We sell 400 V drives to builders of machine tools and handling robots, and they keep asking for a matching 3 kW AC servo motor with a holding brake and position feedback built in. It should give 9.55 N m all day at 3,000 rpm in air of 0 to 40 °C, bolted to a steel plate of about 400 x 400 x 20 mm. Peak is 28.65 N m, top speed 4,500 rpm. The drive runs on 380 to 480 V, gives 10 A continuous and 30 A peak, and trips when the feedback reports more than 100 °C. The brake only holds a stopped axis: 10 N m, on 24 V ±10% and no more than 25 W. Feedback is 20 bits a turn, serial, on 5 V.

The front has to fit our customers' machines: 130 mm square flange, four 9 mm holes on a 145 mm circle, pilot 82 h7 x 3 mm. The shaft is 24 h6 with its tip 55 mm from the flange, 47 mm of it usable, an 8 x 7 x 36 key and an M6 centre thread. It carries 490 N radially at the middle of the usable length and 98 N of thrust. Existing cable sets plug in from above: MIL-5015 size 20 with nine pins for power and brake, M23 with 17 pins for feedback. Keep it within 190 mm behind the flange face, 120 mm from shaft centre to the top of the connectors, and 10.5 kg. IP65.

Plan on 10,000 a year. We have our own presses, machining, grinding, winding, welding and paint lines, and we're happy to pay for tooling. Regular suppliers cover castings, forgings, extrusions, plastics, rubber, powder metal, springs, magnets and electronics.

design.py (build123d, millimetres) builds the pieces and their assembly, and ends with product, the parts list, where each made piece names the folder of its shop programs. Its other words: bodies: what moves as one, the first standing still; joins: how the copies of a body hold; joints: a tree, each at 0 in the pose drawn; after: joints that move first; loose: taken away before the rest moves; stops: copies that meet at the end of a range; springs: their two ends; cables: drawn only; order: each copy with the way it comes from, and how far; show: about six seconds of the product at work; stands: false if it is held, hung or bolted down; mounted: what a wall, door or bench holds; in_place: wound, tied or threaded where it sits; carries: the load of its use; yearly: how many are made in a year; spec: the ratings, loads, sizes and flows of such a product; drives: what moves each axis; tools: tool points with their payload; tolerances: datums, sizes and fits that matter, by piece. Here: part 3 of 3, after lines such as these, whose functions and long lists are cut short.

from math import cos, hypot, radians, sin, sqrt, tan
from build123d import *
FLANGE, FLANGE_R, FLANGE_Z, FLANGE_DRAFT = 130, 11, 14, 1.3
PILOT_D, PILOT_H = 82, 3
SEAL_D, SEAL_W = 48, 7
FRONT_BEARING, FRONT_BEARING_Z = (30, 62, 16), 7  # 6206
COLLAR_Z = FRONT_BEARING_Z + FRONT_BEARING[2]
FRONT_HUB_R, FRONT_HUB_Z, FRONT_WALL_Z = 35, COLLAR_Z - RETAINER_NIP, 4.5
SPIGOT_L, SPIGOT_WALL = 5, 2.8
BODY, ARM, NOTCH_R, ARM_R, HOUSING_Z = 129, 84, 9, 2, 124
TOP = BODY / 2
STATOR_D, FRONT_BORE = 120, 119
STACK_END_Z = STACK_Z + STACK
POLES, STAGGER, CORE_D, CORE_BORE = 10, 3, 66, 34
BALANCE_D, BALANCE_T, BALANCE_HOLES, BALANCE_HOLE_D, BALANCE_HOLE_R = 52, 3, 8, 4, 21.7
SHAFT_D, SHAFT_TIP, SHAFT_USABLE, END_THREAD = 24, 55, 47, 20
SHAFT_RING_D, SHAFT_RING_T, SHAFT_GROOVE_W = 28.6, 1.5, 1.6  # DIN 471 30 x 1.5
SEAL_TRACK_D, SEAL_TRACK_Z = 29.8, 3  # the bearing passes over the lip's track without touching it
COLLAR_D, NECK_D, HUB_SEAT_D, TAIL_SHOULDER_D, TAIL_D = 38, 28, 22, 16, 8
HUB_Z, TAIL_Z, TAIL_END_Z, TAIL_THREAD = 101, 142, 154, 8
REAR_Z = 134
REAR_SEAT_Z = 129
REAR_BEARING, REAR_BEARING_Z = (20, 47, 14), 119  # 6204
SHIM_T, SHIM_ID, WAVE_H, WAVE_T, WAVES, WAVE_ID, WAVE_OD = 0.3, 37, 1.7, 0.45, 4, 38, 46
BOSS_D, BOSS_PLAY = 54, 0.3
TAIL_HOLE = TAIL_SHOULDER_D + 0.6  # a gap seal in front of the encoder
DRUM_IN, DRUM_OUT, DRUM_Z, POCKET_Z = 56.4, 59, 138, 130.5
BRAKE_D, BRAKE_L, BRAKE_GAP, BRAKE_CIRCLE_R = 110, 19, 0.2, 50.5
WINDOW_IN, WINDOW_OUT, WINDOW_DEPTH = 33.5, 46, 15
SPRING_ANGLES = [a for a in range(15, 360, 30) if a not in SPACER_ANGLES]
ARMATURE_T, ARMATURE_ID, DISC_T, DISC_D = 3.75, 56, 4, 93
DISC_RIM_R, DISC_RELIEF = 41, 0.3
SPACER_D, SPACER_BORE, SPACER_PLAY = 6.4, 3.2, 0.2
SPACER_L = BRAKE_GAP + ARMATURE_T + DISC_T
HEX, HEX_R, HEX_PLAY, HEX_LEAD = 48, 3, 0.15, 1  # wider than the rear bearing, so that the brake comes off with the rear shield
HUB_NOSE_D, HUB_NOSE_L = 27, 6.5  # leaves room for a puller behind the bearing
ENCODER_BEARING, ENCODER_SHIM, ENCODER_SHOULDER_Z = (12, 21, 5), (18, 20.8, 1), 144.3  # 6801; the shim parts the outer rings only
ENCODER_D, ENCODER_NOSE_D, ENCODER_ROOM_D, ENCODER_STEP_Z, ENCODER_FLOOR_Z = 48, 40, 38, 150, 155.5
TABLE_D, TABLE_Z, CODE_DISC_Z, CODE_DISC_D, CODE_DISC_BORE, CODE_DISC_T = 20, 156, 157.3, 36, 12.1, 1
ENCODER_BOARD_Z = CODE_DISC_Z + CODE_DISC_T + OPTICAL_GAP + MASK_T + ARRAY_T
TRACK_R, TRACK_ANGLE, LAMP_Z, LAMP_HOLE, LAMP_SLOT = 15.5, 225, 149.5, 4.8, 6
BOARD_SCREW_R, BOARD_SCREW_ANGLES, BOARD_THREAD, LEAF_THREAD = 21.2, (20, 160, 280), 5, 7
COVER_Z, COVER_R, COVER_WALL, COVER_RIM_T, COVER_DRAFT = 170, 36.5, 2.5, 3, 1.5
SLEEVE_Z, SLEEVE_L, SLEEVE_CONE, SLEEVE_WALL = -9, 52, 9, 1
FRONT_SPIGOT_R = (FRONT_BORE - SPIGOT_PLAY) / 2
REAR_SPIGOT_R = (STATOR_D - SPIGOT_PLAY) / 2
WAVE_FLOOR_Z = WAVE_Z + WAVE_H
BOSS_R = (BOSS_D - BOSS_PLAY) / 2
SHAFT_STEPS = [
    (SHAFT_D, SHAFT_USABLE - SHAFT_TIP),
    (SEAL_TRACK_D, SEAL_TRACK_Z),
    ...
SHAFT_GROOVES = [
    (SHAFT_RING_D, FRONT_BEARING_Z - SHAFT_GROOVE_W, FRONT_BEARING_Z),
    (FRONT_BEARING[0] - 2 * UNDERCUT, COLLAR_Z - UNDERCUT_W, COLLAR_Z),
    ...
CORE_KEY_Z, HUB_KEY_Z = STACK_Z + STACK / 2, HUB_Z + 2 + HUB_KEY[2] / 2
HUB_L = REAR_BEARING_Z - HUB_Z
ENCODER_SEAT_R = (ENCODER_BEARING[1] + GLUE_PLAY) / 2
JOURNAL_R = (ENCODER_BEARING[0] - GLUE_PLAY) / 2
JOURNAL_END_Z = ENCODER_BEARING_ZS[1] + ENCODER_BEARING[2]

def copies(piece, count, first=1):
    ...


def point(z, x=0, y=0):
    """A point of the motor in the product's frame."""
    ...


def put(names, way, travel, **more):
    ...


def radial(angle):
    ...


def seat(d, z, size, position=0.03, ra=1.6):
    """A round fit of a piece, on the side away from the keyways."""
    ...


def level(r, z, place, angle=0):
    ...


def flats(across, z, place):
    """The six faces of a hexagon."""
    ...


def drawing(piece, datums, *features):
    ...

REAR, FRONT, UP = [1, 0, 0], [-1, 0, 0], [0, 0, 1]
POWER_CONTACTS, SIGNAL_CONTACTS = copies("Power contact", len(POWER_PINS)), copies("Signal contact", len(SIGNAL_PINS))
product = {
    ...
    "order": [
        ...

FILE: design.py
        {"group": "rear end", "steps": [
            {"put": ["Rear shield-1"]},
            put("Wave washer-1", FRONT, 20),
            put("Bearing shim-1", FRONT, 20),
            put("Bearing O-ring-1", FRONT, 10),
            put("Rear O-ring-1", FRONT, 10),
            put("@brake", FRONT, 25),
            put(copies("Sealing washer", 3), REAR, 10),
            put(copies("Brake screw", 3), REAR, 20)]},
        # The brake is held open with 24 V while its disc goes over the bearing and finds the hub
        put("@rear end", REAR, 55),
        put(copies("Tie screw", 4, 5), REAR, 25),
        {"group": "encoder", "steps": [
            {"put": ["Encoder body-1"]},
            put("Encoder lamp-1", FRONT, 15),
            put(["Encoder bearing inner ring-1", "Encoder bearing outer ring-1"], REAR, 20),
            put("Encoder shim-1", REAR, 20),
            put(["Encoder bearing inner ring-2", "Encoder bearing outer ring-2"], REAR, 20),
            put("Encoder hub-1", REAR, 20),
            put("Encoder disc-1", REAR, 10),
            {"group": "board", "steps": [
                {"put": ["Encoder board-1"]},
                put("Photodiode array-1", FRONT, 5),
                put("Encoder mask-1", FRONT, 5),
                put(["Data socket-1", "Lamp socket-1"], REAR, 5)]},
            put("@board", REAR, 10),
            put(copies("Board screw", 3), REAR, 10),
            put("Lamp plug-1", radial(TRACK_ANGLE), 8),
            put("Encoder spring plate-1", FRONT, 10),
            put(copies("Spring plate screw", 2), FRONT, 10)]},
        put("@encoder", REAR, 20),
        put("Encoder centre screw, thread lock-1", REAR, 20),
        put(copies("Spring plate screw", 2, 3), REAR, 25),
        put("Data plug-1", UP, 8),
        put("Cover O-ring-1", REAR, 30),
        put("Encoder cover-1", REAR, 30),
        put(copies("Cover screw", 4), REAR, 35),
        put("Signal gasket-1", UP, 10),
        put(["Signal receptacle-1", *SIGNAL_CONTACTS], UP, 15),
        put(copies("Receptacle screw", 4), UP, 30),
        put("Earth lug-1", UP, 10),
        put("Earth washer-1", UP, 10),
        put("Earth screw-1", UP, 15),
        put("Pedestal gasket-1", UP, 10),
        put("Pedestal-1", UP, 15),
        put("Power gasket-1", UP, 10),
        put(["Power receptacle-1", *POWER_CONTACTS], UP, 15),
        put(copies("Pedestal screw", 4), UP, 50),
        put("Oil seal-1", FRONT, 65),
        put("Output key-1", radial(180), 15),
        put("Label-1", UP, 10),
        put("Shipping sleeve-1", FRONT, 55),
    ],
    "show": [
        {"move": {"sleeve": 70}, "seconds": 1},
        {"move": {"brake": BRAKE_GAP}, "seconds": 0.3},
        {"move": {"shaft": 1080}, "seconds": 2.5},
        {"move": {"shaft": 900}, "seconds": 0.8},
        {"move": {"shaft": 360}, "seconds": 1.2},
        {"move": {"brake": 0}, "seconds": 0.3},
    ],

    "tolerances": {
        **drawing(
            "Housing", [(TOP - 2, HOUSING_Z), (STATOR_D / 2, STACK_END_Z)],
            seat(STATOR_D, STACK_END_Z, [-0.02, 0.01]), seat(FRONT_BORE, FLANGE_Z + SPIGOT_L, "H7"), level(TOP - 2, FLANGE_Z, 0.03)),
        **drawing(
            "Front shield", [(TOP - 2, FLANGE_Z), (FRONT_SPIGOT_R, FLANGE_Z + 1)],
            seat(FRONT_BEARING[1], FLANGE_Z, "H6", ra=0.8), seat(2 * FRONT_SPIGOT_R, FLANGE_Z + 1, "h6"), seat(PILOT_D, -PILOT_H / 2, "h7", 0.04),
            seat(SEAL_D, 0, "H8", 0.05), level(SEAL_D / 2 + 2, FRONT_BEARING_Z, 0.03), level(FRONT_BEARING[1] / 2 + 1, FRONT_HUB_Z, 0.03, 45)),
        **drawing(
            "Rear shield", [(TOP - 2, HOUSING_Z), (REAR_SPIGOT_R, HOUSING_Z - 1)],
            seat(REAR_BEARING[1], REAR_SEAT_Z, "H6", ra=0.8), seat(2 * REAR_SPIGOT_R, HOUSING_Z - 1, "h6"), seat(2 * BOSS_R, REAR_SEAT_Z, "h9", 0.1),
            seat(TAIL_HOLE, DRUM_Z - 1, "H9", 0.05), level(WAVE_ID / 2, WAVE_FLOOR_Z, 0.03), level(WINDOW_IN, REAR_Z, 0.05)),
        **drawing(
            "Shaft", [(COLLAR_D / 2 - 2, COLLAR_Z), (SHAFT_STEPS[2][0] / 2, FLANGE_Z)],
            seat(SHAFT_D, -SHAFT_TIP / 2, "h6", ra=0.8), seat(SEAL_TRACK_D, 0, "h8", 0.02, 0.4), seat(SHAFT_STEPS[2][0], FLANGE_Z, "js5", 0.01, 0.4),
            seat(SHAFT_STEPS[4][0], CORE_KEY_Z, "js6"), seat(SHAFT_STEPS[6][0], HUB_KEY_Z, "js6"),
            seat(SHAFT_STEPS[7][0], REAR_SEAT_Z, "js5", 0.01, 0.4), seat(SHAFT_STEPS[9][0], TAIL_END_Z - 3, "h6", 0.02, 0.8),
            level(SHAFT_RING_D / 2 + 0.3, SHAFT_GROOVES[0][1], 0.05), level(NECK_D / 2 - 1.5, HUB_Z, 0.05)),
        **drawing("Balance ring", [(BALANCE_D / 2 - 1, 0)], seat(CORE_BORE, BALANCE_T / 2, "H6")),
        **drawing(
            "Brake hub", [(HUB_NOSE_D / 2, 0), (HUB_SEAT_D / 2, HUB_L / 2)],
            seat(HUB_SEAT_D, HUB_L / 2, "H6", 0.1), level(HUB_NOSE_D / 2 - 1, HUB_L, 0.08), *flats(HEX, HUB_L / 3, 0.035)),
        **drawing(
            "Encoder body", [(ENCODER_SEAT_R - 0.7, ENCODER_SHOULDER_Z), (ENCODER_SEAT_R, ENCODER_STEP_Z)],
            seat(2 * ENCODER_SEAT_R, ENCODER_STEP_Z, "H7"), level(BOARD_SCREW_R, ENCODER_BOARD_Z, 0.03)),
        **drawing(
            "Encoder hub", [(JOURNAL_R + 0.5, JOURNAL_END_Z), (JOURNAL_R, ENCODER_STEP_Z)],
            seat(2 * JOURNAL_R, ENCODER_STEP_Z, "h7"), seat(TAIL_D, ENCODER_STEP_Z, "H7"), level(TABLE_D / 2 - 1, CODE_DISC_Z, 0.03)),
        **drawing(
            "Brake body", [(WINDOW_IN - 1, 0), (BOSS_D / 2, BRAKE_L / 2)],
            seat(BOSS_D, BRAKE_L / 2, "JS11", 0.1, 3.2), level(BRAKE_CIRCLE_R, WINDOW_DEPTH, 0.05, SPRING_ANGLES[0])),
        **drawing("Brake spacer", [(SPACER_BORE / 2 + 1, 0)], level(SPACER_BORE / 2 + 1, SPACER_L, 0.015)),
        **drawing("Brake armature", [(WINDOW_OUT, 0)], level(WINDOW_OUT, ARMATURE_T, 0.015)),
        **drawing("Friction disc", [(DISC_RIM_R + 2, 0)], level(DISC_RIM_R + 2, DISC_T, 0.02), *flats(HEX + HEX_PLAY, DISC_T / 2, 0.025)),
    },
    "stands": False,
    "mounted": ["Front shield-1"],
    "carries": [{"on": ["Shaft-1"], "newtons": 490}],
    "spec": {
        "size": [COVER_Z + SLEEVE_L - SLEEVE_Z, FLANGE, 170],
        "grams": 9200,
        "volts": 400,
        "watts": 3000,
        "ip": 65,
        "rpm": 3000,
        "celsius": [0, 40],
        "mates": [["Front shield-1", "PCD 145"], ["Shaft-1", "M6"]],
        "loads": [{"joint": "shaft", "newton_metres": 28.65}, {"on": "Shaft-1", "newtons": 98, "way": REAR, "at": point(-SHAFT_TIP)}],
    },
}
